**Background**

A prosthetics service lends above-knee legs to amputees across its clinics. A leg goes out for months of daily wear. It then comes back, gets a new socket for the next wearer and goes out again. It sees stairs, wet streets, grit and sweat, and is often knocked. The service needs a left above-knee prosthetic leg whose knee adapts its resistance to walking, stairs and sitting down under electronic control. About 1,500 are needed a year.

**Goals**

- Carry a wearer of up to 125 kg.
- Let the knee bend at least 115°, for kneeling and for getting into cars.
- Resist at least 150 N m of bending load at the knee from straight to 90°, so that a heavy wearer can go down stairs foot over foot.
- Run for 40 hours on a charge.
- Let the wearer change the foot, already in its shoe, by hand and without tools. The alignment must not change.
- Let the clinic tilt the socket and the foot by at least 6° in any direction.
- If the supply fails, warn the wearer and keep resistance in the knee.

**Constraints**

- Strength to ISO 10328 for a 125 kg wearer.
- Knee axis 500 mm above the floor in a size 42 shoe, to match the sound leg.
- Calf no more than 115 mm wide or deep, to go under ordinary trousers.
- No more than 5 kg with the socket, without the shoe.
- Must accept the clinics' modular stock: standard pyramids and receivers with M8 set screws, four-hole faces with M6 on a 36 mm square, 34 mm shank tube, and liners with an M10 pin.
- Electronics must survive rain and sweat.
- Factory cost no more than €3,500 a leg, including the socket.

# The design

**What the wearer does to the leg**

125 kg is 1,226 N. At push-off the floor bears 120 mm ahead of the leg's axis, which gives 147 N m. At heel strike it bears 50 mm behind, which gives 61 N m. The standard adds a twist of 50 N m. The knee must also brake 150 N m down to 90°.

**1. The knee brakes and does not drive**

A powered knee would have to lift the wearer. One 170 mm stair takes 1,226 N × 0.17 m = 208 J, so a 7.4 Wh cell would be empty after about 130 stairs. A friction drum of 20 mm radius would need 7.5 kN at its rim. A hydraulic damper needs power only to set its valves, so I take that.

**2. Bore and lever set the braking torque**

- The bore is 25 mm and an overload valve opens at 200 bar: 491 mm² × 20 MPa = 9.8 kN.
- The rod acts on a 26 mm lever, set 38° up at the rear of the head. The working arm is 18.8 mm straight, 26 mm at 45° and 17.9 mm at 90°, which gives 184, 255 and 176 N m.
- A 20 mm bore would give only 112 N m at 90°.
- The 4 mm cylinder wall sees 20 × 12.5 / 4 = 62 MPa on average, and 74 MPa at the bore.
- The 8 mm pins see 98 MPa in double shear.
- Each knee bearing takes up to 4.9 kN. With about 7 mm of overhang, that bends the 12 mm axle to about 200 MPa. The axle is hardened 100Cr6 and runs in two needle bearings, whose static rating must exceed that load.

**3. One valve for each direction**

With a single valve, the resistance that holds the wearer on a stair would also hinder straightening. Two rotary cores therefore meter flexion and extension separately. Tapered slits serve stance, and flats open fully for swing. Opposed ports balance the side pressure, so I take a small gearmotor. It is rated at 0.025 N m against an estimated need of the same size, with a peak of 0.1 N m. That leaves no margin at the rated torque: the core's torque under pressure must be measured, and a stronger motor fitted if it is higher. At 600°/s a quarter turn takes 0.15 s, and the gearing holds the setting without current.

Nitrogen at 12 bar behind a rubber bladder takes up the rod's volume. It also pushes the rod out with 94 N, which helps the knee straighten.

**4. One milled channel as the shank**

Two side plates on spacers would need their bearing bores lined up after assembly. A forging would still need every bore and face milled. I mill the frame from 7075 aluminium, with the pivot bores cut from one side. Its cheeks are 10 mm thick at the knee and 4.5 mm below, joined by a 3 mm front web. Beside the upper window, push-off gives about 75 MPa (134 N m, 27 mm to the rear edge, 46,000 mm⁴).

At 0° the head squeezes a pad before it lands on the frame. At 130° it meets a replaceable block, and 2° later a solid rib.

**5. Steel only where the pyramids need it**

If a pyramid's 12.8 mm square neck took all of the push-off moment, it would see at least 147,000 / 350 = 420 MPa. Aluminium would crack there by fatigue. Titanium would be lighter, but the mass limit leaves room and the cost limit does not. Pyramids and receivers are therefore 420 stainless at 32 HRC, fixed to aluminium carriers.

**6. The foot hangs on hooks and is locked by one pin**

A plain plug held by one cross pin would tip about its front edge and load the pin with 1,226 × 98.5 / 21.5 = 5.6 kN. Two hooks at the rear carry push-off instead. They share 2.6 kN, or about 42 MPa in shear over 6 × 5.2 mm each. The pin then sees mainly heel strike: 1,226 × 27 / 23 = 1.4 kN.

The pin's cone enters a seat set 0.3 mm off its axis. That lifts the foot against a flat roof and takes out the play in height. Alignment stays in the clamped pyramids. Three turns free the pin, magnets hold the foot meanwhile, and the wearer tips the toe down 20° and draws the foot off.

**7. A spring in place of an ankle**

A carbon C-spring 10 mm thick stands on a 6 mm sole leaf. Where it narrows, push-off gives 1,226 N × 171 mm / 707 mm³, or nearly 300 MPa. The sole leaf sees more, about 415 MPa, of some 1,400 MPa. I buy both leaves cured and proof-loaded, because laying up 1,500 pairs a year would not repay its own shop. A silicone shell fills the shoe.

**8. The socket changes, the rest is reissued**

Each thigh differs, so the socket is printed in PA12 with a 4.5 mm wall. An aluminium anchor is bonded into it. The anchor's square foot passes through the floor, so the four M6 screws clamp metal to metal. A sprung pawl catches the liner's pin, and its guard unscrews for cleaning.

**9. Dry electronics and seven leads**

The main board lies in a tray and lid on the frame's front web. A magnetic encoder reads the axle, and a strain gauge reads heel and toe load. The cell is 2 Ah at 3.7 V. Seven leads meet at the main board. The two motor leads are tied to the frame and then hang in a slack loop, because the damper rocks about 8°. Silicone closes the seams and lead notches; the cell's soft lid is only stretched on.

**How it is made, at 1,500 a year**

- **Frame, knee head, coupling halves and foot adapter:** milled 7075, some turned first. Frame, head and adapter are then anodised. Outlines suit end mills, and inside corners are rounded.
- **Damper body:** sawn from an extruded section, bored and honed. The section must hold barrel and valve block in one outline.
- **Four-hole receivers:** investment cast, with seats and threads machined. The other steel adapters are turned, and milled where they have flats.
- **Axle, pins, rod and valve cores:** turned, hardened and ground.
- **Covers and housings:** injection moulded with draft. The calf and shin covers pull straight apart, with no slides, to keep tooling cost down.
- **Foot shell and bladder:** pressed in rubber.
- **Motor plate and pressure plate:** laser cut.
- **Bought:** carbon leaves, liner, gearmotors, bearings, seals, cell, magnets and screws.

**Order of assembly and service**

1. Bond the valve sleeves into the damper body. Fit check valves, overload valve, bladder and base cap.
2. Fit piston, guide, gland nut and rod eye, then the valves with their motors. Fill, bleed, charge with gas and close the hood.
3. Bond and bolt the pyramid into the knee head, and pin the head to the rod eye.
4. Fit gauge, bearings and stops to the frame. Lay in head and damper, then push in the axle and lower pin.
5. Clamp the tube. Fit boards, battery and leads, then the calf cover with its charging lead, the board lid and the front covers.
6. Build coupling and foot. Clamp the coupling under the tube, hook the foot into it and screw in the pin.
7. Mount the socket, align, tighten the set screws, and fit lock and liner.

In service, the covers come off with ten screws. Two windows in the calf cover let a key reach the tube clamp.

**Check against the brief**

- **125 kg and ISO 10328:** to be tested. The pyramid necks and the spring come first. My sums are at one body weight, and the standard's static loads are several times that. At 2.4 times, a neck that took all the moment would reach its steel's 1,000 MPa. The share of dome and set screws must be worked out first, and a stronger steel taken if the neck falls short, because the modular stock fixes its size.
- **Bend of 115°:** met, 130°.
- **150 N m from straight to 90°:** met by calculation, 176 N m at the worst angle. Leakage past shut valves is to be tested, also with hot oil.
- **40 hours:** to be tested. It allows a mean of 50 mA.
- **Foot change by hand, alignment kept:** no tool is needed. Repeatability is to be tested.
- **Tilt of 6°:** met, 7° about each axis and about 6.4° diagonally.
- **Supply failure:** missed where the flexion valve's own motor or its lead fails in swing, because the valve then stays open. For a failed cell, plug or fuse, to be tested. A 0.22 F reserve should give about half a second, and the valves need 0.15 s. The beeper warns only as long; if wearers miss it, the reserve must grow.
- **Knee at 500 mm, size 42 shoe:** met, 184 to the foot's dome + 19 plate + 31 coupling + 266 to the axis = 500 mm.
- **Calf of 115 mm:** met, 100 mm wide and 103 mm deep.
- **5 kg:** estimated at 4.1 kg with the shoe, to be weighed.
- **Modular stock:** met by size, with M8 set screws, M6 on a 36 mm square, a 34 mm tube and an M10 liner pin.
- **Rain and sweat:** to be tested, with grit and knocks. The coupling halves are still bare 7075 against stainless steel and must be anodised.
- **€3,500:** not costed; quotes are needed before release. Stainless adapters, bought leaves and straight-pull covers serve it.

**Weak spots**

- Braking falls to about 70 N m at 114°, and the lever passes dead centre at 128°. Near full bend only the stops hold the knee. This stays open: if a heavy wearer drops when kneeling, the lever's angle must change.
- Steel adapters add weight.
- The silicone must be cut and renewed whenever a board is serviced.

**A stuck flexion valve can fold the knee**

A valve whose own motor fails stays where it is. If that is the flexion valve, open for swing, the knee gives way at the next step and the wearer falls. Before any leg goes out to a wearer, the knee must gain a second means of braking that works without this motor. The model still lacks this second means of braking. A spring on the valve core would not do, because it would have to drive the gearing backward. The likeliest means is a second valve in series with the flexion valve, sprung to a fixed throttle and held wide open only during swing. Sprung fully shut, it would lock the knee on stairs and in sitting down. The size of the throttle, the valve's place in the damper body, its drive within the mean of 50 mA, and its closing before the foot lands have to be worked out.

design.py (build123d, millimetres) builds the pieces and their assembly, and ends with product, the parts list, where each made piece names the folder of its shop programs. Its other words: bodies: what moves as one, the first standing still; joins: how the copies of a body hold; joints: a tree, each at 0 in the pose drawn; after: joints that move first; holds_by: the pair that keeps a setting, or hand, or load; lifted: off the floor for this move; stops: copies that meet at the end of a range; loops: pins that close a linkage; followers: pushed along until they touch; springs: their two ends; order: each copy with the way it comes from, and how far; show: about six seconds of the product at work; stands: false if it is held, hung or bolted down; mounted: what a wall, door or bench holds; comes_out: pulls right out; flexes: a piece that bends as the hinge; carries: the load of its use; yearly: how many are made in a year; spec: the ratings, loads, sizes and flows of such a product; turn: leaves its place by turning; drives: what moves each axis; tools: tool points with their payload; harnesses: wires and cables with their ends, holds and runs, cut to length. Part 1 of 4:

FILE: design.py
"""Left above-knee leg: socket, microprocessor-controlled hydraulic knee, quick-change coupling and spring foot."""

import functools
import math

from build123d import *


# Heights above the floor
KNEE_Z = 500  # knee axis
COUPLING_Z = 234  # crown of the coupling's dome
COUPLING_H = 31  # build height, down to its four-hole face
ANKLE_Z = 184  # crown of the foot's dome
INSOLE_Z = 14
KNEE_RANGE = 130
WEARER_KG, BALL_Y, HEEL_Y = 125, -120, 50  # heaviest wearer, and where the floor bears at push-off and heel strike
ALIGN = 7  # tilt of each pyramid, both ways

PITCH = {1.6: 0.35, 2: 0.4, 2.5: 0.45, 3: 0.5, 5: 0.8, 6: 1, 8: 1.25, 10: 1.5}
FINE = 1  # pitch of the fine threads
LEAD = 0.5  # lead-in of bores and shaft ends
SIDES = (-1, 1)

# Modular prosthetic pyramid and receiver, from the crown of the dome
DOME_R, DOME_D = 24, 37
PYRAMID_FLATS, PYRAMID_D, PYRAMID_TOP, PYRAMID_LEAN = 17, 20, 9.5, 14
NECK_D, NECK_R, NECK_Z, BLEND_R = 15.5, 2, 0.8, 2.5  # over the neck's turned corners; the blend of its four faces into the dome
PLUG_W, PLUG_R, PLUG_Y, PLUG_PLAY = 24, 6.5, -3, 0.05  # the square plug that keys a steel pyramid into its carrier
SET_D, SET_L, SET_Z = 8, 14, 4.6  # set screws, and where their tips bear
MOUTH_D, SEAT_D, THROAT_D, THROAT_Z, CHAMBER_D, CHAMBER_Z = 33, 30, 23, -1, 27.4, 8
RECEIVER_D, RECEIVER_Z, COLLAR_Z, COLLAR_TOP = 39, 7.5, 11, 16
HOLE_SQUARE, PLATE_SCREW, PLATE_THREAD = 36, 6, 10.5  # standard four-hole face: M6 on a 36 mm square
PLATE_TOP, PLATE_T, PLATE_D, PLATE_LUG_R, PLATE_BODY_D = COUPLING_Z - COUPLING_H - ANKLE_Z, 7, 45, 7.25, 37
TUBE_D, TUBE_BORE, TUBE_IN, SPIGOT_L = 34, 30, 40, 34  # standard 34 mm shin tube
SPIGOT_BORE, SPIGOT_ROOT_R, CHAMBER_TOP = 23, 0.8, 11.5

# Coupling, from its four-hole face
BODY_HALF_W, BODY_HALF_L, BODY_CORNER, BODY_CORNER_R = 27, 30, (15.9, 17.8), 10
BODY_BOTTOM, BODY_SHOULDER, BODY_EDGE, BODY_STEP, DOME_BLEND = 0.5, 19, 21, 3, 4
STUD_D, STUD_FLANGE, STUD_FLANGE_T = 21, (22, 30), 4  # the steel pyramid's shank in the dome
TENON_W, TENON_H, TENON_R, TENON_NOTCH, NOTCH_X, NOTCH_R, TENON_LEAD = 46, 15, 5, 26, 11, 3.5, (6, 14)  # lead-in: height, degrees
POCKET_PLAY, PIN_BOSS_BACK, BOSS_PLAY = (0.1, 1, 0.5), 8.2, 0.5  # play: sides, front, rear
HOOK_X, HOOK_W, HOOK_L, HOOK_TOP, HOOK_ROOT_R, HOOK_TILT = 10.5, 6, 3.5, 13, 2.2, 20  # the foot is tilted so far to unhook it
LEDGE_Z, LEDGE_SLOPE, HOOK_SLOT = 8, 20, (13, 5.2)
MAGNET_D, MAGNET_H, MAGNET_AT = 12, 4, (-3.5, 7.5)
SURROUND = [(-1, 2), (14, 4.3), (22, 0.6)]  # height, and how far it stands out from the body
SURROUND_BEAD, SURROUND_HOLE, SURROUND_FACET, SURROUND_R, SURROUND_BELLY_R = 0.5, 8.8, 0.8, 2, 3
SURROUND_BOSS_D, SURROUND_BOSS_X, SURROUND_LAND = 17, 28.5, 32
PIN_Z, PIN_D, PIN_BORE, PIN_NECK_D, PIN_CONE, PIN_TURNS = 8, 10, 8.5, 8, 10, 3  # the cone's half angle is too small for a load to push it out
PIN_TIP, PIN_JOURNAL, PIN_THREAD, PIN_HEAD, PIN_END = 7, (11.3, 15), (16.5, 22.5), 33, 36.8  # along the pin, from the leg's axis
FLUTES, FLUTE_D, FLUTE_DEPTH = 6, 4, 0.6
DETENT_X, DETENT_D, DETENT_L, DETENT_BALL, DETENT_GAP, DETENT_SLANT = 20.3, 5, 6, 3, 0.15, 30
PIN_SEAT_D, PIN_SEAT_L, PIN_SEAT_OFFSET, PIN_RELIEF = 11, 5, 0.3, (8, 1.5)
KNOB_X, KNOB_NECK_D, KNOB_DISC_X, KNOB_DISC_D, KNOB_FACE = 33.2, 14, 34, 19, 38.5
KNOB_SPAN, KNOB_TIP, WING_T = 38, 42, 7
WING_CORE, WING_CORE_Y = (6.4, 3, 5), 13.5  # the wings are cored from behind

# Foot, in side view: y from the leg's axis, z from the floor
ADAPTER_W, ADAPTER_R, ADAPTER_BACK, ADAPTER_TOP, ADAPTER_LIP, ADAPTER_BOTTOM = 49, 36, 22, 174, 140, 136
ADAPTER_BEVEL, ADAPTER_EDGE, ADAPTER_CORNER_R, ADAPTER_STEP, ADAPTER_BLEND, CHEEK_H, NOTCH_W, NOTCH_H = (2.5, 4), 2, 6, 4.5, 5.5, 11, 37, 6
BLADE_W, BLADE_T, BLADE_NECK_W, BLADE_TIP_R = 60, 10, 42, 18
BLADE_CENTRE, BLADE_R, BLADE_SLOPE, BLADE_ARM, BLADE_BACK = (18, 102), 46, 15, 35, 11  # the C
SHOULDER = (5, 55)  # degrees round the C between which it narrows to the neck
KEEL_R, KEEL_SLOPE, KEEL_L, TOE_R, SPLIT_W, SPLIT_L = 194, 9, 54, 14, 8, 34
BLADE_BOLT, BLADE_BOLT_L, BLADE_THREAD, BLADE_BOLTS = 8, 30, 17, (10, 27)  # from the arm's tip
FOOT_PLUG_L = 14
PRESSURE_W, PRESSURE_T, PRESSURE_Y, PRESSURE_R = 32, 5, (1.5, 35), (13, 3)  # plate under the bolts' heads; its ends and their corners
TOE_BOLT, TOE_BOLT_X, TOE_BOLT_BACK, TOE_WASHER_D, TOE_WASHER_T = 6, 16, 18, 18, 1.6
SOLE_T, SOLE_TOE, SOLE_HEEL, SOLE_TOE_W, SOLE_HEEL_W = 6, -156, 89, 58, 46
ARCH_RISE, ARCH_FALL, ARCH_R, ARCH_FLAT = 8, 4, 60, 7
CUSHION_W, CUSHION_Y = 40, (8, 46)
SHELL_T, RIM_T, RIM_STEP, SHOE_T = 2.6, 5.5, 2.5, 3.4
GORE, WELT_H = [(-120, 40), (-62, 40), (-8, 75), (-120, 75)], 4  # the shoe's elastic beside the tongue: y, z; the band round the top of its sole
BINDING_W, BINDING_T = 2.5, 0.7  # the tape sewn round tongue and collar
SHELL_GRIP, TOE_POCKET, HEEL_LEDGE, LEDGE_T = 0.3, 20, 10, 4  # the shell is stretched over the sole spring
# Level outlines: z, toe, heel, half width at the ball, half width at the heel, toe's shift to the inner side
SHELL = [(14, -163, 90, 40, 31, 5), (19, -169, 95, 45, 36, 6), (25, -171, 97, 47, 39, 6), (32, -167, 97, 46, 39, 6), (39, -152, 97, 44, 39, 5), (46, -126, 97, 41, 39, 3),
         (53, -98, 97, 39, 39, 2), (60, -74, 97, 38, 39, 1), (65, -60, 97, 37.5, 39, 0), (70, -49, 97, 37, 39, 0)]
SHOE = [(22, -178, 103, 54, 44, 6), (30, -178, 103, 53, 44, 6), (38, -175, 103, 51, 44, 6), (46, -158, 103, 48, 44, 5), (54, -127, 103, 45, 44, 3), (62, -96, 103, 43, 44, 2),
        (70, -73, 103, 42, 44, 2), (78, -59, 103, 41, 44, 2), (86, -50, 103, 40, 43, 2), (94, -44, 103, 39, 43, 2)]

# Covers, from the knee axis. Rows: z, half width, front, half width of the panel, half width of the creases
PARTING_Y, WALL, DRAFT = 6, 2.4, 1
SHIN = [(-239, 24.5, -26, 11, 15.5), (-222, 28.5, -28.5, 12.5, 17.5), (-205, 32.5, -31, 14.5, 20.5), (-188, 37, -33.5, 16, 23.5), (-171, 41.5, -36, 17.5, 26.5),
        (-154, 45.5, -38.5, 18.5, 32), (-137, 48.5, -40.5, 19.5, 38.5), (-120, 50, -42, 20, 42.5), (-103, 50, -43, 20, 41.5), (-86, 48.5, -43, 20, 38),
        (-69, 46, -41, 19.5, 34), (-52, 42, -38.5, 19, 30), (-35, 37.5, -36, 19, 26)]
CAP = [(-65, 40, -39.5, 18), (-54, 40, -41, 19), (-43, 40, -42.5, 20), (-32, 40.5, -44, 21), (-21, 41, -45, 21), (-10, 41, -45, 21), (0, 41, -43.5, 21), (8, 40, -41, 21),
       (14, 38, -37, 21), (19, 35, -31, 21), (23, 31, -23, 21)]  # above the hem
CALF_BACK = [36, 39, 44, 50, 55, 59, 61, 61, 57, 46, 33, 25]  # one for each shin row but the last
EAR_BACK = [22, 22, 22, 21.5, 20, 18, 16, 13]  # one for each cap row from the hem up
COVER_BOTTOM, COVER_TOP, COVER_BEVEL = -243, 22, 1.6
CAP_SEAM = [(18, -61.5), (20, -51), (31, -46), (44, -34)]  # x, z
SEAM_GAP = 0.3
PANEL_T, PANEL_CROWN_R, PANEL_TOP, PANEL_RIDGE, PANEL_PEGS, PEG_D = 2, 80, -62, -83, (-205, -103), 3
HEAD_SLOT_W, HEAD_SLOT_Z, DAMPER_SLOT_Z = 40, 12, -101
LUG_NOTCH_D, LUG_NOTCH = 40, (11, -48)  # for the socket's foot and its receiver's lugs at full flexion: x, z
KEY_WINDOW, KEY_WINDOW_X = 7, (19, 25)  # for the key to the tube clamp's screws
SHELL_SCREWS, SHELL_JOINT_Y = [(37, -76), (30, -172)], -8  # x, z, and where their bosses meet
CALF_SCREWS = [(25.5, -13), (17.6, -188)]  # x, z
COIL_D, COIL_T, COIL_Y, COIL_Z = 26, 2.5, 57.5, -130
LAMP_Z, LAMP_W = -5, 2.4

# Knee, from its axis
AXLE_D, BEARING_D, BEARING_SEAT, BEARING_L, AXLE_FLAT = 12, 16, 15.97, 10, 5
AXLE_SHORT, THRUST_D, THRUST_T, THRUST_SINK, PIVOT_SEAL_T, PIVOT_SEAL_D = 1, 22, 1.5, 0.55, 1.8, 26.2  # the axle ends short of the closed bearing's floor
HEAD_W, HEAD_TOP, HUB_R, NOSE_R, NOSE_Z, LUG_R = 36, 20, 15, 34, -8, 9
LEVER, LEVER_ANGLE, EYE_PIN_D, EYE_BUSH_D = 26, 38, 8, 10
ROD_SLOT_W, ROD_SLOT_Y = 12.4, 10.5
TOP_Y, TOP_Z = -9, 33  # crown of the top pyramid, high enough for a socket flexed 7 degrees to clear the damper
KNEE_PLUG_L, DRAW_BOLT, DRAW_BOLT_L, DRAW_BOLT_Y, DRAW_BOLT_Z, DRAW_HEAD_D, DRAW_THREAD = 11.5, 8, 16, -15, 1.5, 13.5, 11
AXLE_SCREW, AXLE_SCREW_L, AXLE_SCREW_X, AXLE_SCREW_Y = 5, 8, 12, -16
SENSOR_MAGNET_D, SENSOR_MAGNET_H, HOLDER_D, HOLDER_L, HOLDER_IN, HOLDER_CUP = 6, 2.5, 8, 5, 4, 1.5
FRAME_IN, FRAME_W, FRAME_TOP_W, FRAME_LOW_W, FRAME_LOW_IN = 38, 47, 58, 42, 28.4
BOSS_R, WEB_FRONT, WEB_BACK, FRAME_BACK, FRAME_R, CHEEK_Z = 16, -21, -18, 20, 6.5, -29
BRIDGE_FRONT, BRIDGE_TOP, BRIDGE_BOTTOM, BRIDGE_SCREW = -30, -11, -28, (12, -17.5)
FRAME_BOTTOM, FRAME_FLOOR, PIVOT_Z = -240, -198.5, -186
CLAMP_D, CLAMP_TOP, CLAMP_LUG_W, CLAMP_BACK, CLAMP_SLIT = 41, -201, 20, 29.5, 1.6
CLAMP_SCREW, CLAMP_SCREW_Y, CLAMP_SCREWS, CLAMP_SEAT = 5, 23.5, (-231, -211), 6.5
WINDOW_W, WINDOWS = 18, [(-90, -44), (-160, -100)]
BUMPER_PEG, BUMPER_W, BUMPER_SQUEEZE = (5, -24), 24, 0.4  # peg: x, y
STOP_W, STOP_H, STOP_R, STOP_FLOOR = 34, 12, 5.5, 1.5
ANVIL_Y, ANVIL_Z, STOP_GIVE, HEEL_R = -11.8, (-33, -24.5), 2, 4  # the rib that the head's heels land on, once the flexion stop has given so many degrees
CLIP_D, CLIP_T = 7, 0.9

# Damper, from its lower pivot: z along the rod, y to the rear
BORE, ROD_D, ROD_L, ROD_THREAD, ROD_THREAD_L, PISTON_H = 25, 10, 71.5, 6, 10, 11.5
PISTON_PLAY, PISTON_GROOVE_Z, BAND_Z, BAND_W, BAND_T = 0.3, -5.2, -9.3, 2.5, 1.55  # middles of the seal and the guide band, from the piston's top; band to ISO 10766
ROD_LEAD, PISTON_GROOVE_D, PISTON_GROOVE_W = (0.5, 2), 17.5, 3.2  # lead-in for the rod's seals; groove to ISO 7425-1
RELIEF_BAR, GAS_BAR = 200, 12
BARREL_D, BARREL_BOTTOM, BARREL_TOP = 33, 16, 138
BORE_FLOOR, RELIEF_D, RELIEF_Z, GUIDE_D, GUIDE_Z, GUIDE_H, GLAND_THREAD, GLAND_H = 56, 25.8, 109, 27, 116, 16, 30, 7
TANK_D, TANK_Z, TANK_TOP, BLADDER_TOP, BLADDER_T = 24, 19.5, 38, 36, 1
PILOT_D, BEAD_T, BEAD_SQUEEZE = 28, 2, 0.4
BLOCK_W, BLOCK_BACK, BLOCK_BOTTOM, BLOCK_TOP, RIB_BACK, RIB_TOP = 30, 44, 26, 71.5, 26.5, 116
VALVE_X, VALVE_Y, VALVE_D, VALVE_FLAT, VALVE_RANGE, STEM_D, STEM_TOP = 7, 33, 8, 1, 90, 3, 61.5
FLAT_ANGLE, SLIT_W, SLIT = -24, 0.5, [(66, 0), (33, 0.3), (0, 0.62)]  # on the shut core, whose ports lie at 90 degrees. Slit: angle, depth
HOME_PIN_D, HOME_PIN_L, HOME_PIN_Z, HOME_LUG_TOP, HOME_LUG_R = 1.5, 10, 31, 32.2, 2
SLEEVE_D, SLEEVE_PLAY, SLEEVE_Z, SLEEVE_TOP, METER_D, FEED_D, FEED_W = 11, 0.04, 29, 53, 2.5, 9.4, 5
CUP_D, CUP_BORE, CUP_FLOOR, CUP_GROOVE_D, CUP_SEAL_Z, CUP_LEAD = 11.5, 9, 57.5, 9.1, 55.5, (0.55, 30)
WASHER_D, WASHER_T, STEM_SEAL_D, STEM_SEAL_H = 7, 0.5, 4.6, 1.3
COUPLER_D, COUPLER_L, COUPLER_Z, COUPLER_SCREW, COUPLER_SCREWS = 8, 10, 58, 2, (59.8, 66.2)
PORT_D, PORT_SCREW, LOW_PORT_Z, HIGH_PORT_Z, ROD_PORT_Z, ROD_PORT_LEAN = 4.2, 5, 35.5, 48, 112.5, 40
GALLERY_D, GALLERY_Y, BLEED_SCREW, BLEED_THREAD = 5, 21, 6, 9
PROBE_D, PROBE_L, PROBE_IN, PROBE_AT = 3, 15, 13, (23.5, 88)  # y, z
CHECK_X, CHECK_THREAD, CHECK_SEAT_H, CHECK_BORE, CHECK_BALL, CHECK_TOP = 6, 10, 4, 5, 7, 53
OVERLOAD_Y, OVERLOAD_THREAD, OVERLOAD_SCREW_H, OVERLOAD_BORE, OVERLOAD_SEAT, OVERLOAD_BALL, OVERLOAD_TOP = -7.5, 6, 5, 2.2, 1.6, 3.5, 54.5
BASE_EYE_W, BASE_EYE_R, BASE_FLANGE_Z, BASE_PAD_Z, BASE_CORNER_R, GAS_D, GAS_FLOOR = 26, 8, 9, 5, 4, 18, 10.5
BASE_SCREW, BASE_SCREW_AT, BASE_SCREW_Z, BASE_THREAD = 3, (11, 12.5), 12, 9.5
CHARGE_THREAD, CHARGE_HEX, CHARGE_L, CHARGE_SEAL = 5, 9, 7, (5.7, 7.4, 9, 1)  # bonded seal: bore, ring's bore, outside, thickness
ROD_EYE_W, ROD_EYE_R, ROD_EYE_L = 12, 7.5, 20
SEAL_D, SEAL_H, GUIDE_BUSH_D, WIPER_D, WIPER_H, SPANNER_R = 18, 5, 12, 16, 3, 10.8
WIPER_LIP_D, WIPER_LIP_T = 14, 1
MOTOR_PLATE_T, MOTOR_PLATE_SCREW = 3, (11, 40.4)
HOOD_T, HOOD, HOOD_NOTCH = 1.2, [(44, 4.5), (40, 8.5), (40, 28), (36.4, 33.6)], (10, 3)  # its back: y, and height over the motor plate; notch for a lead
MOTOR_W, MOTOR_T, MOTOR_GEARS, MOTOR_CAN, MOTOR_L, MOTOR_SHAFT, MOTOR_BOSS, MOTOR_SCREWS = 12, 10, 9, 15, 32, 3, 4, 9  # N20 gearmotor

# Electronics, from the knee axis
BOARD_T, BOARD_CORNER, BOARD_SCREW, BOARD_HOLE, SPACER_H, ANGLE_SPACER_H = 1.6, 3, 2.5, 2.7, 3, 4
MAIN_W, MAIN_L, MAIN_Z, MAIN_HOLES = 35, 104, -112, (27, 96)
MAIN_SOCKETS, RESERVE_Y = {"J1": (1, 9), "J2": (-1, -6), "J3": (-1, 22), "J4": (1, 22), "J6": (-1, -19), "J7": (1, -32.6)}, -13  # on the board: side, and height
CASE_T, CASE_FOOT, CASE_HEAD, CASE_WAIST, CASE_R, CASE_SEAM, CASE_WINDOW = 1.2, -54, 59, -39, 4, 4.2, (18, -16.5, 12)  # the main board's case; the plugs slide in over its seam
CASE_PORTS, CASE_PORT_H, LEAD_NOTCH = {"J1": 5, "J2": 4, "J3": 9, "J4": 7, "J5": 6, "J6": 4, "J7": 5}, 3.6, 3.4
CASE_H, BEEPER_AT, VENT_HOLE, VENT_D, VENT_T = 10.4, (8, -21), 3.5, 7.6, 0.3
CASE_RIBS, CASE_ROOF = (-13, 34), [(CASE_FOOT, 8.35), (CASE_WAIST, 9.7), (-25, CASE_H), (22, CASE_H), (CASE_HEAD, 8.9)]  # roof: along the board, and height over the web
ANGLE_OUTLINE, ANGLE_HOLES = (-8.5, 8.5, -21, 7), [(-5.5, -11), (5.5, -11)]  # y, z
SENSOR_HOOD_T, SENSOR_HOOD_R, SENSOR_HOOD_FOOT, SENSOR_HOOD_ROOF = 1.2, 10.4, -27.7, [(-4, 8.3), (11, 6.8)]  # roof: z, and height over the frame
CELL_SIZE, CELL_Y, CELL_Z = (34, 52, 10), 8, -136
TRAY_T, TRAY_H, TRAY_SCREW_Y, TRAY_SCREW_PITCH = 1.6, 12.4, -14.5, 32
LID_T, LID_SKIRT, LID_GRIP, LID_RIBS = 0.8, 3, 0.15, 18
GAUGE_SIZE, GAUGE_Z = (12, 10, 1.5), -193
VIBRATOR_D, VIBRATOR_T, VIBRATOR_AT = 10, 2.7, (-15, -156)

# Socket and lock, from the socket's four-hole face. Rows: z, half width, front, back, flattening of the outer wall, shelf of the ischial seat
SOCKET = [(0, 35, -35, 35, 0, 0), (24, 38.5, -43, 35.2, 0, 0), (50, 47, -57, 35.2, 0, 0), (80, 56, -72, 37, 2, 0), (110, 62, -82, 42, 5, -2), (138, 66, -88, 47, 7, -5),
          (162, 70, -93, 50, 7, -6), (184, 73, -97, 54, 6, 5), (206, 76, -105, 58, 4, 17), (230, 80, -116, 61, 2, 20), (255, 86, -122, 64, 0, 20)]
SOCKET_CUP = [(31, 35.5, -35.5, 35.5, 0, 0), (42, 40, -45, 35.2, 0, 0), (56, 47.2, -58.2, 35, 0, 0)]  # the inside's lowest rows, where the wall thickens toward the anchor
SEAT_SHARE = {270: 0.35, 300: 0.9, 330: 1, 0: 0.6, 30: 0.2}  # of the shelf, by degrees from the rear toward the outer side
SOCKET_T, SOCKET_FLOOR, BRIM, BRIM_R = 4.5, 9, (190, 208, 244), 1.5  # brim: inner side, middle, outer side
LINER_T, LINER_COLLAR = 3, 13
ANCHOR_D, ANCHOR_H, ANCHOR_LEAD, ANCHOR_FLAT, LOCK_Z = 60, 22, 1.5, 28.5, 9
ANCHOR_SQUARE, ANCHOR_HOLLOW, ANCHOR_THREAD, ANCHOR_PROUD, BOND_GAP = 47, 30, 15, 0.4, 0.2  # its foot, which passes through the socket's floor
LINER_PIN_D, TOOTH_ROOT_D, TOOTH_PITCH, TOOTH_LAND, TEETH = 8, 4.8, 3, 0.5, 7
CATCH_HOLE, CATCH_T, CATCH_L, CATCH_LEAD = 9, 3, 17, 2.2
PLUNGER_D, PLUNGER_START, PLUNGER_SHOULDER, PLUNGER_END, PLUNGER_TRAVEL, BUTTON_D = 13, -13, 20, 43, 2, 10
SPRING_POCKET_D, LOCK_FLOOR = 10.5, -25
DOWEL_D, DOWEL_L, DOWEL_SEAT, DOWEL_AT = 3, 20, 2.98, (-11, 6.5)
GUARD_THREAD, GUARD_D, GUARD_END, GUARD_CUP_D, GUARD_CUP = 14, 20, 44, 16, 4.5


def sin(degrees):
    return math.sin(math.radians(degrees))


def cos(degrees):
    return math.cos(math.radians(degrees))


def tan(degrees):
    return math.tan(math.radians(degrees))


def dome_z(d):
    """Height of the dome at a diameter, from its crown."""
    return math.sqrt(DOME_R**2 - d * d / 4) - DOME_R


# Worked out from the sizes above
FACE_Z = COUPLING_Z - COUPLING_H
TUBE_L = KNEE_Z + FRAME_BOTTOM + TUBE_IN - COUPLING_Z - COLLAR_TOP
LEVER_Y, LEVER_Z = LEVER * cos(LEVER_ANGLE), LEVER * sin(LEVER_ANGLE)
DAMPER_L = math.hypot(LEVER_Y, LEVER_Z - PIVOT_Z)
DAMPER_TILT = math.degrees(math.atan2(LEVER_Y, LEVER_Z - PIVOT_Z))
FLANK = LEVER_ANGLE - math.degrees(math.acos((HUB_R - LUG_R) / LEVER))  # the way that the head's flank faces
ROD_Z = DAMPER_L - ROD_EYE_L - ROD_L
BALL_Z = TANK_TOP + CHECK_SEAT_H + math.sqrt(CHECK_BALL**2 - CHECK_BORE**2) / 2
OVERLOAD_BALL_Z = OVERLOAD_TOP - math.sqrt(OVERLOAD_BALL**2 - OVERLOAD_SEAT**2) / 2
CORE_TIP, CORE_R, DECK_Z = SLEEVE_Z + 0.5, (VALVE_D - 0.03) / 2, BLOCK_TOP + MOTOR_PLATE_T
MOTOR_LEAD_Z = MOTOR_GEARS + MOTOR_CAN + 1.5
BLEND_X = PYRAMID_FLATS / 2 - (PYRAMID_TOP - NECK_Z) * tan(PYRAMID_LEAN) + BLEND_R / cos(PYRAMID_LEAN)
PLUNGER_FLAT = DOWEL_AT[1] - DOWEL_D / 2 - 0.1
SOLE_Z = INSOLE_Z + SHELL_T
KEEL_Z = SOLE_Z + SOLE_T
BLADE_OUT = BLADE_R + BLADE_T
BLADE_RUN = (BLADE_CENTRE[1] - BLADE_BACK - BLADE_OUT * cos(KEEL_SLOPE) - KEEL_Z - (KEEL_R + BLADE_T) * (1 - cos(KEEL_SLOPE))) / sin(KEEL_SLOPE)
KEEL_Y = BLADE_CENTRE[0] + (BLADE_R - KEEL_R) * sin(KEEL_SLOPE) - BLADE_RUN * cos(KEEL_SLOPE)
TOE_BOLT_Y = KEEL_Y - KEEL_L + TOE_BOLT_BACK
ARCH_H = (KEEL_R + BLADE_T + SOLE_T + ARCH_R) * (1 - cos(ARCH_RISE)) + ARCH_FLAT * sin(ARCH_RISE)
ARCH_RUN = (ARCH_H - (2 * ARCH_R + SOLE_T) * (1 - cos(ARCH_FALL))) / sin(ARCH_FALL)
HEEL_L = SOLE_HEEL - KEEL_Y - (KEEL_R + BLADE_T + SOLE_T + ARCH_R) * sin(ARCH_RISE) - ARCH_FLAT * cos(ARCH_RISE) - (2 * ARCH_R + SOLE_T) * sin(ARCH_FALL) - ARCH_RUN * cos(ARCH_FALL)
# Each spring from its toe: straight lengths, and bends as (degrees upward, inside radius)
BLADE_PATH = [KEEL_L, (KEEL_SLOPE, KEEL_R), BLADE_RUN, (90 - KEEL_SLOPE, BLADE_R), BLADE_BACK, (90 + BLADE_SLOPE, BLADE_R), BLADE_ARM]
SOLE_PATH = [KEEL_Y - SOLE_TOE, (ARCH_RISE, KEEL_R + BLADE_T), ARCH_FLAT, (-ARCH_RISE - ARCH_FALL, ARCH_R), ARCH_RUN, (ARCH_FALL, ARCH_R), HEEL_L]
# The adapter's seat on the spring: origin at the arm's tip, y along the arm
SEAT = Pos(0, *BLADE_CENTRE) * Rot(BLADE_SLOPE, 0, 0) * Pos(0, -BLADE_ARM, BLADE_OUT)
# The outer ends of a receiver's set screws, z outward: outer side, rear, inner side, front
SET_PLACES = [Rot(0, 0, a) * Pos(PYRAMID_FLATS / 2 - (PYRAMID_TOP - SET_Z) * tan(PYRAMID_LEAN), 0, SET_Z) * Rot(0, 90 + PYRAMID_LEAN, 0) * Pos(0, 0, SET_L) for a in range(0, 360, 90)]
# The slanted port from the top of the cylinder down to the gallery, z out of the wall
ROD_PORT = Rot(0, 0, math.degrees(math.atan2(GALLERY_Y, VALVE_X))) * Pos(RELIEF_D / 2, 0, ROD_PORT_Z) * Rot(0, -ROD_PORT_LEAN, 0) * Pos(0, 0, 4)
ROD_PORT_L = 4 + (math.hypot(VALVE_X, GALLERY_Y) - RELIEF_D / 2) / sin(ROD_PORT_LEAN)
CHARGE_PORT = Pos(0, BARREL_D / 2, (BASE_PAD_Z + BARREL_BOTTOM) / 2) * Rot(-90, 0, 0)
BASE_SCREWS = [(x * BASE_SCREW_AT[0], y * BASE_SCREW_AT[1]) for x in SIDES for y in SIDES]
POCKET_SIDE, POCKET_FRONT, POCKET_BACK = (TENON_W / 2 + play for play in POCKET_PLAY)
MAGNETS = [(MAGNET_AT[0], side * MAGNET_AT[1]) for side in SIDES]
# Between the hooks' slots, z up their slope and out of the coupling's rear wall
HOOK_WAY = Pos(0, POCKET_BACK, LEDGE_Z) * Rot(LEDGE_SLOPE - 90, 0, 0) * Pos(0, -HOOK_SLOT[1] / 2)
# The mouth of the pin's seat lies low and forward, so that the cone lifts the tenon to the roof and drives its hooks up their ledges
PIN_SEAT = Pos(NOTCH_X, -PIN_SEAT_OFFSET * sin(LEDGE_SLOPE), PIN_Z - PIN_SEAT_OFFSET * cos(LEDGE_SLOPE)) * Rot(0, 90, 0)
# The detent's nose, z away from the pin
DETENT = Pos(DETENT_X, 0, PIN_Z) * Rot(DETENT_SLANT + 90, 0, 0) * Pos(0, 0, PIN_D / 2 + DETENT_GAP)
# The rear spring bolt, which draws the foot's pyramid down, from the crown of the dome
FOOT_DRAW = Pos(0, 0, -ANKLE_Z) * SEAT * Pos(0, BLADE_BOLTS[1]) * Rot(180, 0, 0)
FOUR_HOLES = [(x * HOLE_SQUARE / 2, y * HOLE_SQUARE / 2) for x in SIDES for y in SIDES]
MAIN_SCREWS = [(x * MAIN_HOLES[0] / 2, MAIN_Z + z * MAIN_HOLES[1] / 2) for x in SIDES for z in SIDES]
TRAY_SCREWS = [(TRAY_SCREW_Y, CELL_Z + z * TRAY_SCREW_PITCH / 2) for z in SIDES]

# Turns that point a piece's z the named way
UP, DOWN, REAR, FRONT, OUTER, INNER = Rot(0, 0, 0), Rot(180, 0, 0), Rot(-90, 0, 0), Rot(90, 0, 0), Rot(0, 90, 0), Rot(0, -90, 0)
CUT = Mode.SUBTRACT


# Features

def barrel(d, z0, z1, at=UP, mode=Mode.ADD):
    """A cylinder from z0 to z1 along the z of a place."""
    with Locations(at * Pos(0, 0, (z0 + z1) / 2)):
        Cylinder(d / 2, abs(z1 - z0), mode=mode)


def taper(d0, d1, z0, z1, at=UP, mode=Mode.ADD):
    """A cone from d0 at z0 up to d1 at z1."""
    with Locations(at * Pos(0, 0, (z0 + z1) / 2)):
        Cone(d0 / 2, d1 / 2, z1 - z0, mode=mode)


def block(xs, ys, zs, mode=Mode.ADD):
    with Locations((sum(xs) / 2, sum(ys) / 2, sum(zs) / 2)):
        Box(*(abs(b - a) for a, b in (xs, ys, zs)), mode=mode)


def shaft(d, z0, z1, low=0.0, high=0.0):
    """A turned step, with chamfers at its low and high end."""
    corners = [(0, z0), (d / 2 - low, z0), (d / 2, z0 + low), (d / 2, z1 - high), (d / 2 - high, z1), (0, z1)]
    revolve(outline(Plane.XZ, *dict.fromkeys(corners)), Axis.Z)


def groove(d, z0, z1):
    """A groove turned down to d."""
    revolve(outline(Plane.XZ, (d / 2, z0), (d / 2 + 10, z0), (d / 2 + 10, z1), (d / 2, z1)), Axis.Z, mode=CUT)


def drilled(at, d, depth, point=140, lead=0.0):
    """A hole into the face at a place, with the drill's point beyond its depth and a lead-in at its mouth."""
    barrel(d, -depth, 0, at, CUT)
    if point < 180:
        taper(0, d, -depth - d / 2 / tan(point / 2), -depth, at, CUT)
    if lead:
        taper(d, d + 2 * lead, -lead, 0, at, CUT)


def tapped(at, d, depth, pitch=None, point=140):
    """A blind thread, with its core hole two pitches deeper."""
    pitch = pitch or PITCH[d]
    drilled(at, d - pitch, depth + 2 * pitch, point)
    barrel(d, -depth, 0, at, CUT)


def outline(plane, *corners):
    """A closed sketch. A corner (u, v, r) is rounded; ("arc", u, v) between two corners is a point of the arc that joins them."""
    with BuildSketch(plane) as sketch:
        with BuildLine():
            ring = [*corners, corners[0]]
            for k, here in enumerate(corners):
                if here[0] == "arc":
                    ThreePointArc(ring[k - 1][:2], here[1:], ring[k + 1][:2])
                elif ring[k + 1][0] != "arc":
                    Line(here[:2], ring[k + 1][:2])
        make_face()
        for u, v, r in (c for c in corners if len(c) == 3 and c[0] != "arc"):
            fillet(sketch.vertices().sort_by_distance((u, v, 0))[0], r)
    return sketch.sketch


def both_sides(half):
    """The corners of a symmetric outline, from those of its right half."""
    return [*half, *(("arc", -c[1], c[2]) if c[0] == "arc" else (-c[0], *c[1:]) for c in reversed(half))]


# Sculpted bodies

def cheek(z, w, depth, n, x_from):
    """A quarter of a full oval, from x_from out to the parting, which it meets with draft."""
    start = math.degrees(math.atan2((1 - (x_from / w) ** n) ** (1 / n), x_from / w))
    points = []
    for a in (start * (1 - k / 5) for k in range(6)):
        r = (abs(cos(a)) ** n + sin(a) ** n) ** (-1 / n)
        points.append(Vector(w * r * cos(a), PARTING_Y + depth * r * sin(a), z))
    return points


def flank(points):
    """The curve through a cheek's points."""
    rise = points[-1].Y - points[-2].Y
    ways = [1.5 * (points[1] - points[0]) - 0.5 * (points[2] - points[1]), Vector(abs(rise) * tan(3 * DRAFT), rise, 0)]
    return Edge.make_spline(points, ways, parameters=list(range(len(points))), scale=False)


def crown(z, front, half):
    """The shallow arc across the front of the shin."""
    edge = front + PANEL_CROWN_R - math.sqrt(PANEL_CROWN_R**2 - half**2)
    return Edge.make_three_point_arc((-half, edge, z), (0, front, z), (half, edge, z))


def closed(middle, right, past):
    """A cover's level section from its middle curve and right side, closed across the parting or a little past it."""
    end = right[-1] @ 1
    if past:
        right = [*right, Edge.make_line(end, end := end + Vector(0, past, 0))]
    left = [edge.mirror(Plane.YZ) for edge in reversed(right)]
    return Wire([middle, *right, Edge.make_line(end, (-end.X, end.Y, end.Z)), *left])


def shin_section(z, w, front, panel, crease, wall=0):
    """Panel recess, two facets, the ledge along the crease, and the cheek."""
    side = cheek(z, w, front - PARTING_Y, 2.3, crease)
    rim, foot = crown(z, front, panel + 0.6) @ 1, side[0] + Vector(-0.08 * crease, 0.2, 0)
    run = foot - rim
    inward = Vector(-run.Y, run.X, 0).normalized()
    ridge = rim + run * 0.42 - inward * 0.06 * run.length
    if wall:
        floor = crown(z, front + PANEL_T + wall, panel - 1)
        side = cheek(z, w - wall, front + wall - PARTING_Y, 2.3, crease + 0.35 * (w - crease) - wall * 0.8)
        ridge, foot = ridge + inward * wall, foot + (inward + Vector(0, 0.4, 0)).normalized() * wall
        ridge = Vector(ridge.X, max(ridge.Y, (floor @ 1).Y + 0.3), z)
        foot = Vector(foot.X, max(foot.Y, ridge.Y + 0.3), z)
        corners = [floor @ 1, ridge, foot, side[0]]
    else:
        floor = crown(z, front + PANEL_T, panel + 0.4)
        corners = [floor @ 1, rim, ridge, foot, side[0]]
    return closed(floor, [*(Edge.make_line(a, b) for a, b in zip(corners, corners[1:])), flank(side)], bool(wall))


def cap_section(z, w, front, band, wall=0):
    """The raised middle band, its bevel, and the round cheek."""
    middle = crown(z, front + wall, band - 3 - wall / 4)
    side = cheek(z, w - wall, front + wall + 1.5 - PARTING_Y, 2.7, band - wall / 2)
    return closed(middle, [Edge.make_line(middle @ 1, side[0]), flank(side)], bool(wall))


def calf_section(z, w, back, wall=0):
    side = cheek(z, w - wall, back - wall - PARTING_Y, 2.7, 0)
    points = [*(Vector(-p.X, p.Y, z) for p in side[:0:-1]), *side]
    ways = [Vector(tan(3 * DRAFT), way, 0) * (side[-2].Y - PARTING_Y) for way in (1, -1)]
    curve = Edge.make_spline(points, ways, parameters=list(range(len(points))), scale=False)
    corners = [points[-1], *(p - Vector(0, 1, 0) for p in (points[-1], points[0]) if wall), points[0]]
    return Wire([curve, *(Edge.make_line(a, b) for a, b in zip(corners, corners[1:]))])


def beyond(z, way):
    """All above (1) or below (-1) a level that has draft on both sides of the parting."""
    edge = z - way * 80 * tan(DRAFT)
    corners = [(PARTING_Y - 80, edge), (PARTING_Y, z), (PARTING_Y + 80, edge), (PARTING_Y + 80, z + way * 30), (PARTING_Y - 80, z + way * 30)]
    return Solid.extrude(outline(Plane.YZ.offset(-70), *corners).face(), (140, 0, 0))


def above_seam(lift):
    """All above the seam between shin cover and knee cap."""
    (x0, z0), (x1, z1), (x2, z2), (x3, z3) = ((x - lift, z + lift) for x, z in CAP_SEAM)
    face = outline(Plane.XZ.offset(-PARTING_Y - 2), *both_sides([(x0, z0), (x1, z1), ("arc", x2, z2), (x3, z3), (x3, 40)])).face()
    return Solid.extrude(face, (0, -60, -60 * tan(DRAFT)))


def slot(z, way):
    """The opening for the knee head and damper, above z; it widens away from the parting."""
    ends = []
    for y, grow in ((PARTING_Y - 2 * way, 0), (PARTING_Y + 60 * way, 62 * tan(DRAFT))):
        half = HEAD_SLOT_W / 2 + grow
        ends.append(outline(Plane.XZ.offset(-y), *both_sides([(half, z - grow, 4 + grow), (half, 40)])).wire())
    return Solid.make_loft(ends, ruled=True)


def lofted(section, rows, wall):
    """A cover's outer body with the bevel at its foot, or the room inside it."""
    z, w, depth, *rest = rows[0]
    foot = (COVER_BOTTOM - 0.5 - bool(wall), w - COVER_BEVEL, depth - math.copysign(COVER_BEVEL, depth), *rest)
    wires = [section(*row, wall) for row in rows]
    return Solid.make_loft(wires).fuse(Solid.make_loft([section(*foot, wall), wires[0]], ruled=True))


@functools.cache
def shin_body(wall=0):
    return lofted(shin_section, SHIN, wall)


@functools.cache
def cap_body(wall=0):
    rows = [(z, w - wall * max(z, 0) / 60, front + wall * max(z, 0) / 40, band) for z, w, front, band in CAP]
    return Solid.make_loft([cap_section(*row, wall) for row in rows]).cut(beyond(COVER_TOP - wall, 1))


@functools.cache
def calf_body(wall=0):
    rows = [*((*row[:2], back) for row, back in zip(SHIN, CALF_BACK)), *((*row[:2], back) for row, back in zip(CAP[3:], EAR_BACK))]
    slopes = [0, *((b[2] - a[2]) / (b[0] - a[0]) for a, b in zip(rows, rows[2:])), 0.5]
    rows = [(z, w - wall * max(z, 0) / 60, back - wall * (math.hypot(1, s) - 1)) for (z, w, back), s in zip(rows, slopes)]
    return lofted(calf_section, rows, wall).cut(beyond(COVER_TOP - wall, 1))


def post(x, z, d, y0, y1, lean=DRAFT):
    """A drafted pin along the pull of the covers' moulds, d across at y0."""
    plane = Plane((x, y0, z), z_dir=(0, y1 - y0, 0))
    return Solid.make_cone(d / 2, d / 2 + abs(y1 - y0) * tan(lean), abs(y1 - y0), plane)


def mirrored(places):
    return [(side * x, z) for x, z in places for side in SIDES]


@functools.cache
def shin_cover_forms():
    """The outer body with what the cavity forms in it, and the room with what the core forms."""
    pegs = [post(0, z, PEG_D + 0.2, -20, -50) for z in PANEL_PEGS]
    outer = shin_body().cut(above_seam(0), beyond(COVER_BOTTOM, -1), *pegs)
    bosses = [post(x, z, 5.8, SHELL_JOINT_Y, -45, 0.5).cut(post(x, z, 2.4, SHELL_JOINT_Y + 1, SHELL_JOINT_Y - 10, -0.5)) for x, z in mirrored(SHELL_SCREWS)]
    return outer, shin_body(WALL).cut(*bosses)


@functools.cache
def knee_cap_forms():
    screws, floor = mirrored([BRIDGE_SCREW]), BRIDGE_FRONT - 2
    wells = [post(x, z, 6.4, floor, -60).fuse(post(x, z, 3.4, BRIDGE_FRONT + 1, floor - 1)) for x, z in screws]
    outer = cap_body().cut(slot(HEAD_SLOT_Z, -1), *wells)
    notch = [(PARTING_Y + dy, LAMP_Z + k * LAMP_W) for dy, k in ((1, -0.55), (1, 0.55), (-LAMP_W, 0.45), (-LAMP_W, -0.45))]
    lamp = Solid.extrude(outline(Plane.YZ.offset(-35), *notch).face(), (-10, 0, 0))  # window of the status lamp
    return outer, cap_body(WALL).cut(*(post(x, z, 9.6, BRIDGE_FRONT, -60) for x, z in screws)).fuse(lamp)


def calf_spigots():
    """The ends of the calf cover's bosses, which reach across the parting."""
    return [post(x, z, 9.4, SHELL_JOINT_Y, PARTING_Y) for x, z in mirrored(SHELL_SCREWS)]


def key_window(x, z):
    """The way for a key to one clamp screw, open along the mould's pull."""
    half, plane = KEY_WINDOW / 2, Plane.XZ.offset(KEY_WINDOW / 2 - CLAMP_SCREW_Y)
    ends = [outline(plane.offset(-y), (x - grow, z - half - grow), (45, z - half - grow), (45, z + half + grow), (x - grow, z + half + grow)).wire() for y, grow in ((0, 0), (30, 30 * tan(DRAFT)))]
    return Solid.make_loft(ends, ruled=True)


@functools.cache
def calf_cover_forms():
    seats = [*((x, z, SHELL_JOINT_Y) for x, z in mirrored(SHELL_SCREWS)), *((x, z, y) for x, y, z in (place.position for place in calf_seats()))]
    wells = [post(x, z, 6.4, y + 2, 70).fuse(post(x, z, 3.4, y - 0.5, y + 3)) for x, z, y in seats]
    dimple = post(0, COIL_Z, COIL_D, COIL_Y + 2, 70, 20)  # seat of the charger
    windows = [key_window(x, z) for x, z in zip(KEY_WINDOW_X, CLAMP_SCREWS)]
    notches = [post(x, z, LUG_NOTCH_D, PARTING_Y + 3, 70) for x, z in mirrored([LUG_NOTCH])]
    outer = calf_body().fuse(*calf_spigots()).cut(beyond(COVER_BOTTOM, -1), slot(DAMPER_SLOT_Z, 1), dimple, *wells, *windows).cut(*notches)
    return outer, calf_body(WALL).cut(post(0, COIL_Z, COIL_D + 3, COIL_Y, 70, 20), *(post(x, z, 9.4, y, 70) for x, z, y in seats))


def make_shin_cover():
    outer, room = shin_cover_forms()
    with BuildPart() as cover:
        add(outer)
        add(room, mode=CUT)
    return cover.part


def make_knee_cap():
    outer, room = knee_cap_forms()
    with BuildPart() as cap:
        add(outer)
        add(above_seam(SEAM_GAP), mode=Mode.INTERSECT)
        add(room, mode=CUT)
    return cap.part


def make_calf_cover():
    outer, room = calf_cover_forms()
    with BuildPart() as cover:
        add(outer)
        add(room, mode=CUT)
    return cover.part


def panel_section(z, front, half, back):
    arc = crown(z, front, half)
    spread = half + (back - (arc @ 1).Y) * tan(DRAFT)
    corners = [arc @ 1, (spread, back, z), (-spread, back, z), arc @ 0]
    return Wire([arc, *(Edge.make_line(a, b) for a, b in zip(corners, corners[1:]))])


@functools.cache
def front_panel_forms():
    """The panel's face, with the facet at its top, and the bed that it lies on."""
    rows = [(z, front, half) for z, _, front, half, _ in SHIN if z < PANEL_RIDGE - 10]
    ridge, top = (PANEL_RIDGE, -44.2, 19.6), (PANEL_TOP, -39.4, 19)
    wires = [panel_section(*row, row[1] + 8) for row in (*rows, ridge, top)]
    outer = Solid.make_loft(wires[:-2]).fuse(Solid.make_loft(wires[-3:], ruled=True))
    bed = [panel_section(z, front + PANEL_T - 0.08, 32, 0) for z, _, front, _, _ in [(SHIN[0][0] - 17, 0, SHIN[0][2] + 2.5, 0, 0), *SHIN]]
    pegs = [post(0, z, PEG_D, front + PANEL_T + WALL, front) for z, front, _ in rows if z in PANEL_PEGS]
    return outer, Solid.make_loft(bed).cut(*pegs)


def make_front_panel():
    outer, bed = front_panel_forms()
    with BuildPart() as panel:
        add(outer)
        add(bed, mode=CUT)
    return panel.part


def last(z, toe, heel, ball, seat, shift, inset=0.0):
    """A level outline of a left foot."""
    toe, heel, ball, seat = toe + inset, heel - inset, ball - inset, seat - inset
    nose = 0.3 * (heel - toe)
    stations = [(toe + 0.1 * nose, 0.48 * ball, 1), (toe + 0.42 * nose, 0.84 * ball, 0.7), (toe + nose, ball, 0.2), ((toe + nose + heel - 42) / 2, (ball + seat) / 2, 0),
                (heel - 42, seat, 0), (heel - 19, 0.9 * seat, 0), (heel - 4.5, 0.55 * seat, 0)]
    sides = [[Vector(side * half - share * shift, y, z) for y, half, share in stations] for side in SIDES]
    points = [Vector(0, heel, z), *reversed(sides[0]), Vector(-shift, toe, z), *sides[1]]
    steps = [0, 1, 2, 3.1, 5.7, 8.3, 10, 11.2, 12.2]
    return Wire([Edge.make_spline(points, periodic=True, parameters=[*steps, *(2 * steps[-1] - s for s in steps[-2::-1])])])


def hollow(rows, wall):
    """The rows of the room inside a foot: where the instep slopes, its toe stands further back."""
    slopes = [0, *((b[1] - a[1]) / (b[0] - a[0]) for a, b in zip(rows, rows[2:])), 1]
    return [(z, toe + wall * (math.hypot(1, s) - 1), *rest, wall) for (z, toe, *rest), s in zip(rows, slopes)]


def sole_keeper():
    """What holds the shell on the sole spring: a rib all round it, a pocket over its toe and a ledge over its heel."""
    ring = sole_plan(SHELL_T) - sole_plan(-SHELL_GRIP)
    rib = Solid.extrude(ring.face().moved(Pos(0, 0, INSOLE_Z)), (0, 0, KEEL_Z + 0.5 - INSOLE_Z))
    ends = [Solid.make_box(100, 40, KEEL_Z + LEDGE_T - INSOLE_Z, Plane((-50, y, INSOLE_Z))) for y in (SOLE_TOE + TOE_POCKET - 40, SOLE_HEEL - HEEL_LEDGE)]
    return rib.fuse(*ends)


@functools.cache
def foot_shell_forms():
    outer = Solid.make_loft([last(*row) for row in SHELL])
    rows, (top, *rim) = hollow(SHELL, SHELL_T), SHELL[-1]
    rows = [(SOLE_Z, *SHELL[0][1:], 0.5), (21, *rows[1][1:]), *rows[2:-1], (top + 0.5, *rim, RIM_T)]
    rebate = Solid.extrude(Face(last(top - RIM_STEP / 2, *rim, RIM_STEP)), (0, 0, 5))
    room = Solid.make_loft([last(*row) for row in rows]).fuse(rebate)
    bed = Solid.extrude(sole_plan(-SHELL_GRIP).face().moved(Pos(0, 0, SOLE_Z)), (0, 0, SOLE_T))
    return outer, room.cut(sole_keeper().cut(bed))


def make_foot_shell():
    outer, room = foot_shell_forms()
    with BuildPart() as shell:
        add(outer)
        add(room, mode=CUT)
    return shell.part


def below_welt():
    """All under the top edge of the shoe's sole, which rises toward the toe."""
    return outline(Plane.YZ, (-185, 35), ("arc", -140, 28), (-80, 25), (110, 25), (110, -1), (-185, -1))


def vamp_room(inset=0.0):
    """All that belongs to the shoe's vamp and tongue."""
    edge = [(70, 46 - inset), (46 - inset / 2, 50 - inset), (35 - inset, 58 - inset / 2, 6 + inset), (28 - inset, 93 - inset, 22 - inset)]
    front = outline(Plane.XZ.offset(20 - inset), *both_sides([(70, 20), *edge]))
    return Solid.extrude(front.face(), (0, -180, 0)).moved(Pos(-SHOE[-1][-1], 0, 0))


def shoe_form(wall):
    return Solid.make_loft([last(*row) for row in hollow(SHOE, wall)])


def make_shoe_vamp():
    with BuildPart() as vamp:
        add(shoe_form(-BINDING_T))
        add(vamp_room(BINDING_W).cut(shoe_form(0)), mode=CUT)
        add(shoe_form(SHOE_T), mode=CUT)
        add(vamp_room(), mode=Mode.INTERSECT)
        extrude(below_welt(), 70, both=True, mode=CUT)
    return vamp.part


def make_shoe_quarters():
    opening = outline(Plane.YZ, (-90, 69), (-36, 69), ("arc", 40, 62), (110, 67), (110, 110), (-90, 110))
    gores = Solid.extrude(outline(Plane.YZ.offset(-70), *GORE).face(), (140, 0, 0)).cut(shoe_form(2))
    seam = Pos(-70, 0, -BINDING_W - BINDING_T) * opening - Pos(-70, 0, -BINDING_W) * opening
    with BuildPart() as quarters:
        add(shoe_form(0.8))
        add(shoe_form(SHOE_T), mode=CUT)
        add(vamp_room(), mode=CUT)
        add(gores, mode=CUT)
        add(Solid.extrude(seam.face(), (140, 0, 0)).cut(shoe_form(0.8 + BINDING_T)), mode=CUT)
        extrude(opening, 70, both=True, mode=CUT)
        extrude(below_welt(), 70, both=True, mode=CUT)
    return quarters.part

def make_shoe_sole():
    plan = SHOE[0][1:]
    edge = last(0, *plan, -1.5)
    seam = Pos(-70, 0, -WELT_H) * below_welt() - Pos(-70, 0, -WELT_H - 0.8) * below_welt()
    welt = Solid.extrude(seam.faces().sort_by(Axis.Z)[-1], (140, 0, 0)).cut(Solid.extrude(Face(last(0, *plan, -0.8)), (0, 0, 40)))
    with BuildPart() as sole:
        extrude(Face(edge), 40, dir=(0, 0, 1))
        extrude(below_welt(), 70, both=True, mode=Mode.INTERSECT)
        extrude(Face(last(INSOLE_Z, *plan, SHOE_T + 0.4)), 40, dir=(0, 0, 1), mode=CUT)
        extrude(outline(Plane.YZ, (-90, 0), ("arc", -140, 3), (-185, 11), (-185, -1), (-90, -1)), 70, both=True, mode=CUT)  # toe spring
        with Locations(*(edge @ (0.5 + k * 0.005) for k in range(-13, 14))):
            Cylinder(0.5, 50, mode=CUT)  # ribs of the toe bumper
        add(welt, mode=CUT)
    return sole.part


def thigh(z, half, front, back, flat=0, shelf=0, inset=0.0):
    """A level outline of the thigh: flat along the femur, and drawn in under the seat for the ischium."""
    middle, depth, points = (front + back) / 2, (back - front) / 2, []
    for a in range(0, 360, 30):
        out = shelf * SEAT_SHARE.get(a, 0) - flat * (a == 90) - inset
        points.append(Vector((half + out) * sin(a), middle + (depth + out) * cos(a), z))
    return Wire([Edge.make_spline(points, periodic=True, parameters=list(range(13)))])


def above_brim(lift):
    inner, middle, outer = (z + lift for z in BRIM)
    return outline(Plane.XZ, (-100, inner), ("arc", 0, middle), (100, outer), (100, 290), (-100, 290))


def anchor_foot(grow=0.0):
    with BuildSketch() as foot:
        Circle(ANCHOR_D / 2 + grow)
        Rectangle(ANCHOR_SQUARE + 2 * grow, ANCHOR_SQUARE + 2 * grow, mode=Mode.INTERSECT)
    return foot.sketch


def make_socket():
    with BuildPart() as socket:
        add(Solid.make_loft([thigh(*row) for row in SOCKET]))
        add(Solid.make_loft([thigh(*row, SOCKET_T) for row in SOCKET_CUP + SOCKET[3:]]), mode=CUT)
        drilled(Pos(0, 0, SOCKET_FLOOR + ANCHOR_H), ANCHOR_D + 2 * BOND_GAP, ANCHOR_H, 180, LEAD)
        extrude(anchor_foot(BOND_GAP), SOCKET_FLOOR, mode=CUT)
        split(bisect_by=Plane.XY.offset(ANCHOR_PROUD))
        extrude(above_brim(0), 130, both=True, mode=CUT)
        fillet(socket.faces().filter_by(GeomType.CYLINDER).sort_by(Axis.Z)[-1].edges(), BRIM_R)
        barrel(GUARD_D + 0.8, ANCHOR_FLAT - 0.5, GUARD_END, Pos(0, 0, SOCKET_FLOOR + LOCK_Z) * OUTER, CUT)
    return socket.part


def make_liner():
    end = SOCKET_FLOOR + ANCHOR_H
    rows = [(end, 22, -22, 22, 0, 0), (end + 9, 37, -41, 31, 0, 0), (56, 47, -58, 33.8, 0, 0), *SOCKET[3:]]
    with BuildPart() as liner:
        add(Solid.make_loft([thigh(*row, SOCKET_T + 0.3) for row in rows]))
        room = Solid.make_loft([thigh(*row, SOCKET_T + 0.3 + LINER_T) for row in rows])
        add(room.split(Plane.XY.offset(end + 12)), mode=CUT)
        extrude(above_brim(8), 130, both=True, mode=CUT)
        barrel(10, end, end + 10, mode=CUT)  # M10 in the umbrella
        barrel(LINER_COLLAR + 0.4, end, end + 1, mode=CUT)
    return liner.part


# Pyramids and receivers

def dome(crown_z, d0, d1):
    """The dome's outline between two diameters."""
    start, middle, end = ((d / 2, crown_z + dome_z(d)) for d in (d0, (d0 + d1) / 2, d1))
    return [start, ("arc", *middle), end]


def pyramid(crown_z, dome_d, *skirt):
    """The standard male pyramid on its dome, turned in one with the outline below it. Its neck has the corners between the four faces turned off."""
    cap = dome(crown_z, NECK_D + 2 * NECK_R, dome_d)
    top, (r, root), waist = crown_z + PYRAMID_TOP, cap[0], crown_z + NECK_Z
    neck = [(r - NECK_R * cos(PYRAMID_LEAN), root + NECK_R * (1 + sin(PYRAMID_LEAN))), ("arc", NECK_D / 2, root + NECK_R)]
    revolve(outline(Plane.XZ, (0, top), (PYRAMID_D / 2 - LEAD, top), (PYRAMID_D / 2, top - LEAD), *neck, *cap, *skirt), Axis.Z)
    blend = [(BLEND_X - BLEND_R * cos(PYRAMID_LEAN), waist + BLEND_R * sin(PYRAMID_LEAN)), ("arc", BLEND_X - BLEND_R, waist), (BLEND_X, waist - BLEND_R)]
    for angle in range(0, 360, 90):
        face = outline(Plane.XZ.rotated((0, 0, angle)), (PYRAMID_FLATS / 2, top), *blend, (PYRAMID_D, waist - BLEND_R), (PYRAMID_D, top))
        extrude(face, PYRAMID_D, both=True, mode=CUT)


def plug_plan(place, grow=0.0):
    """The outline of a steel pyramid's plug, under its shoulder at a place."""
    half, r = PLUG_W / 2 + grow, PLUG_R + grow
    return outline(Plane(place), *both_sides([(half, PLUG_Y - half, r), (half, PLUG_Y + half, r)]))


def plugged_pyramid(part, seat, length):
    """A pyramid whose plug is bonded into a pocket, and drawn onto its shoulder by a bolt from below."""
    pyramid(0, DOME_D, (DOME_D / 2, seat), (0, seat))
    extrude(plug_plan(Pos(0, 0, seat), -PLUG_PLAY), length, dir=(0, 0, -1))
    chamfer(part.faces().sort_by(Axis.Z)[0].edges(), LEAD)


def plug_pocket(place, length):
    extrude(plug_plan(place), length + 0.3, dir=(0, 0, -1), mode=CUT)
    loft([plug_plan(place, LEAD), plug_plan(place * Pos(0, 0, -LEAD))], ruled=True, mode=CUT)


def receiver(top, *outside):
    """The standard receiver: a seat for the dome, room for the pyramid to tilt, and the turned outline round them."""
    rim = dome_z(SEAT_D)
    inside = [(CHAMBER_D / 2, top), (CHAMBER_D / 2, CHAMBER_Z), (THROAT_D / 2, THROAT_Z), (THROAT_D / 2, dome_z(THROAT_D)), ("arc", 13, dome_z(26)), (SEAT_D / 2, rim)]
    revolve(outline(Plane.XZ, *inside, (MOUTH_D / 2, rim), *outside), Axis.Z)
    for place in SET_PLACES:
        barrel(SET_D, -SET_L, 0, place, CUT)


def make_tube_receiver():
    """Its chamber closes in over the pyramid, so that the spigot has a full wall at its root."""
    collar, spigot, top, bore = TUBE_D / 2, TUBE_BORE / 2 - 0.05, COLLAR_TOP + SPIGOT_L, SPIGOT_BORE / 2
    with BuildPart() as part:
        receiver(CHAMBER_TOP, (RECEIVER_D / 2, RECEIVER_Z - 1), (RECEIVER_D / 2, RECEIVER_Z), (collar, COLLAR_Z), (collar, COLLAR_TOP), (spigot, COLLAR_TOP, SPIGOT_ROOT_R),
                 (spigot, top - LEAD), (spigot - LEAD, top), (bore, top), (bore, CHAMBER_TOP + CHAMBER_D / 2 - bore))
        groove(TUBE_D - 2, COLLAR_Z, COLLAR_Z + 1.5)
    return part.part


def clover_plan():
    """The four-hole plate: a disc with a lug for each screw."""
    with BuildSketch() as clover:
        Circle(PLATE_D / 2)
        for angle in (45, 135):
            SlotCenterToCenter(HOLE_SQUARE * math.sqrt(2), 2 * PLATE_LUG_R, rotation=angle)
        fillet([v for v in clover.vertices() if abs(math.hypot(v.X, v.Y) - PLATE_D / 2) < 0.01 and abs(v.Y) > 1], 5.5)
    return clover.sketch


def plate_flank():
    under = PLATE_TOP - PLATE_T
    return [(PLATE_BODY_D / 2, 3), (PLATE_BODY_D / 2, under, 0.8), (34, under), (34, PLATE_TOP)]


def make_plate_receiver():
    under = PLATE_TOP - PLATE_T
    with BuildPart() as part:
        receiver(PLATE_TOP, *plate_flank())
        extrude(clover_plan(), PLATE_TOP, both=True, mode=Mode.INTERSECT)
        for x, y in FOUR_HOLES:
            drilled(Pos(x, y, under) * DOWN, 6.6, PLATE_T, lead=3.4)
            barrel(13.5, under - 1, under, Pos(x, y), CUT)
    return part.part


def make_knee_pyramid():
    with BuildPart() as part:
        plugged_pyramid(part, HEAD_TOP - TOP_Z, KNEE_PLUG_L)
        tapped(Pos(0, DRAW_BOLT_Y - TOP_Y, HEAD_TOP - TOP_Z - KNEE_PLUG_L) * DOWN, DRAW_BOLT, DRAW_THREAD)
    return part.part


def make_foot_pyramid():
    with BuildPart() as part:
        plugged_pyramid(part, ADAPTER_TOP - ANKLE_Z, FOOT_PLUG_L)
        tapped(FOOT_DRAW, BLADE_BOLT, BLADE_THREAD)
    return part.part


def make_shin_tube():
    with BuildPart() as tube:
        shaft(TUBE_D, 0, TUBE_L, LEAD, LEAD)
        drilled(DOWN, TUBE_BORE, TUBE_L, lead=LEAD)
    return tube.part


# Coupling

def coupling_plan(z, grow):
    """The coupling's outline: four shallow arcs and four corners."""
    (x, y), r = BODY_CORNER, BODY_CORNER_R + grow
    side = 2 * math.degrees(math.atan((BODY_HALF_W - BODY_CORNER_R - x) / y))
    end = 90 - 2 * math.degrees(math.atan((BODY_HALF_L - BODY_CORNER_R - y) / x))
    a, b, c = ((x + r * cos(t), y + r * sin(t)) for t in (side, (side + end) / 2, end))
    right = [(c[0], -c[1]), ("arc", b[0], -b[1]), (a[0], -a[1]), ("arc", BODY_HALF_W + grow, 0), a, ("arc", *b), c, ("arc", 0, BODY_HALF_L + grow)]
    return outline(Plane.XY.offset(z), *right, *((*p[:-2], -p[-2], -p[-1]) for p in right))
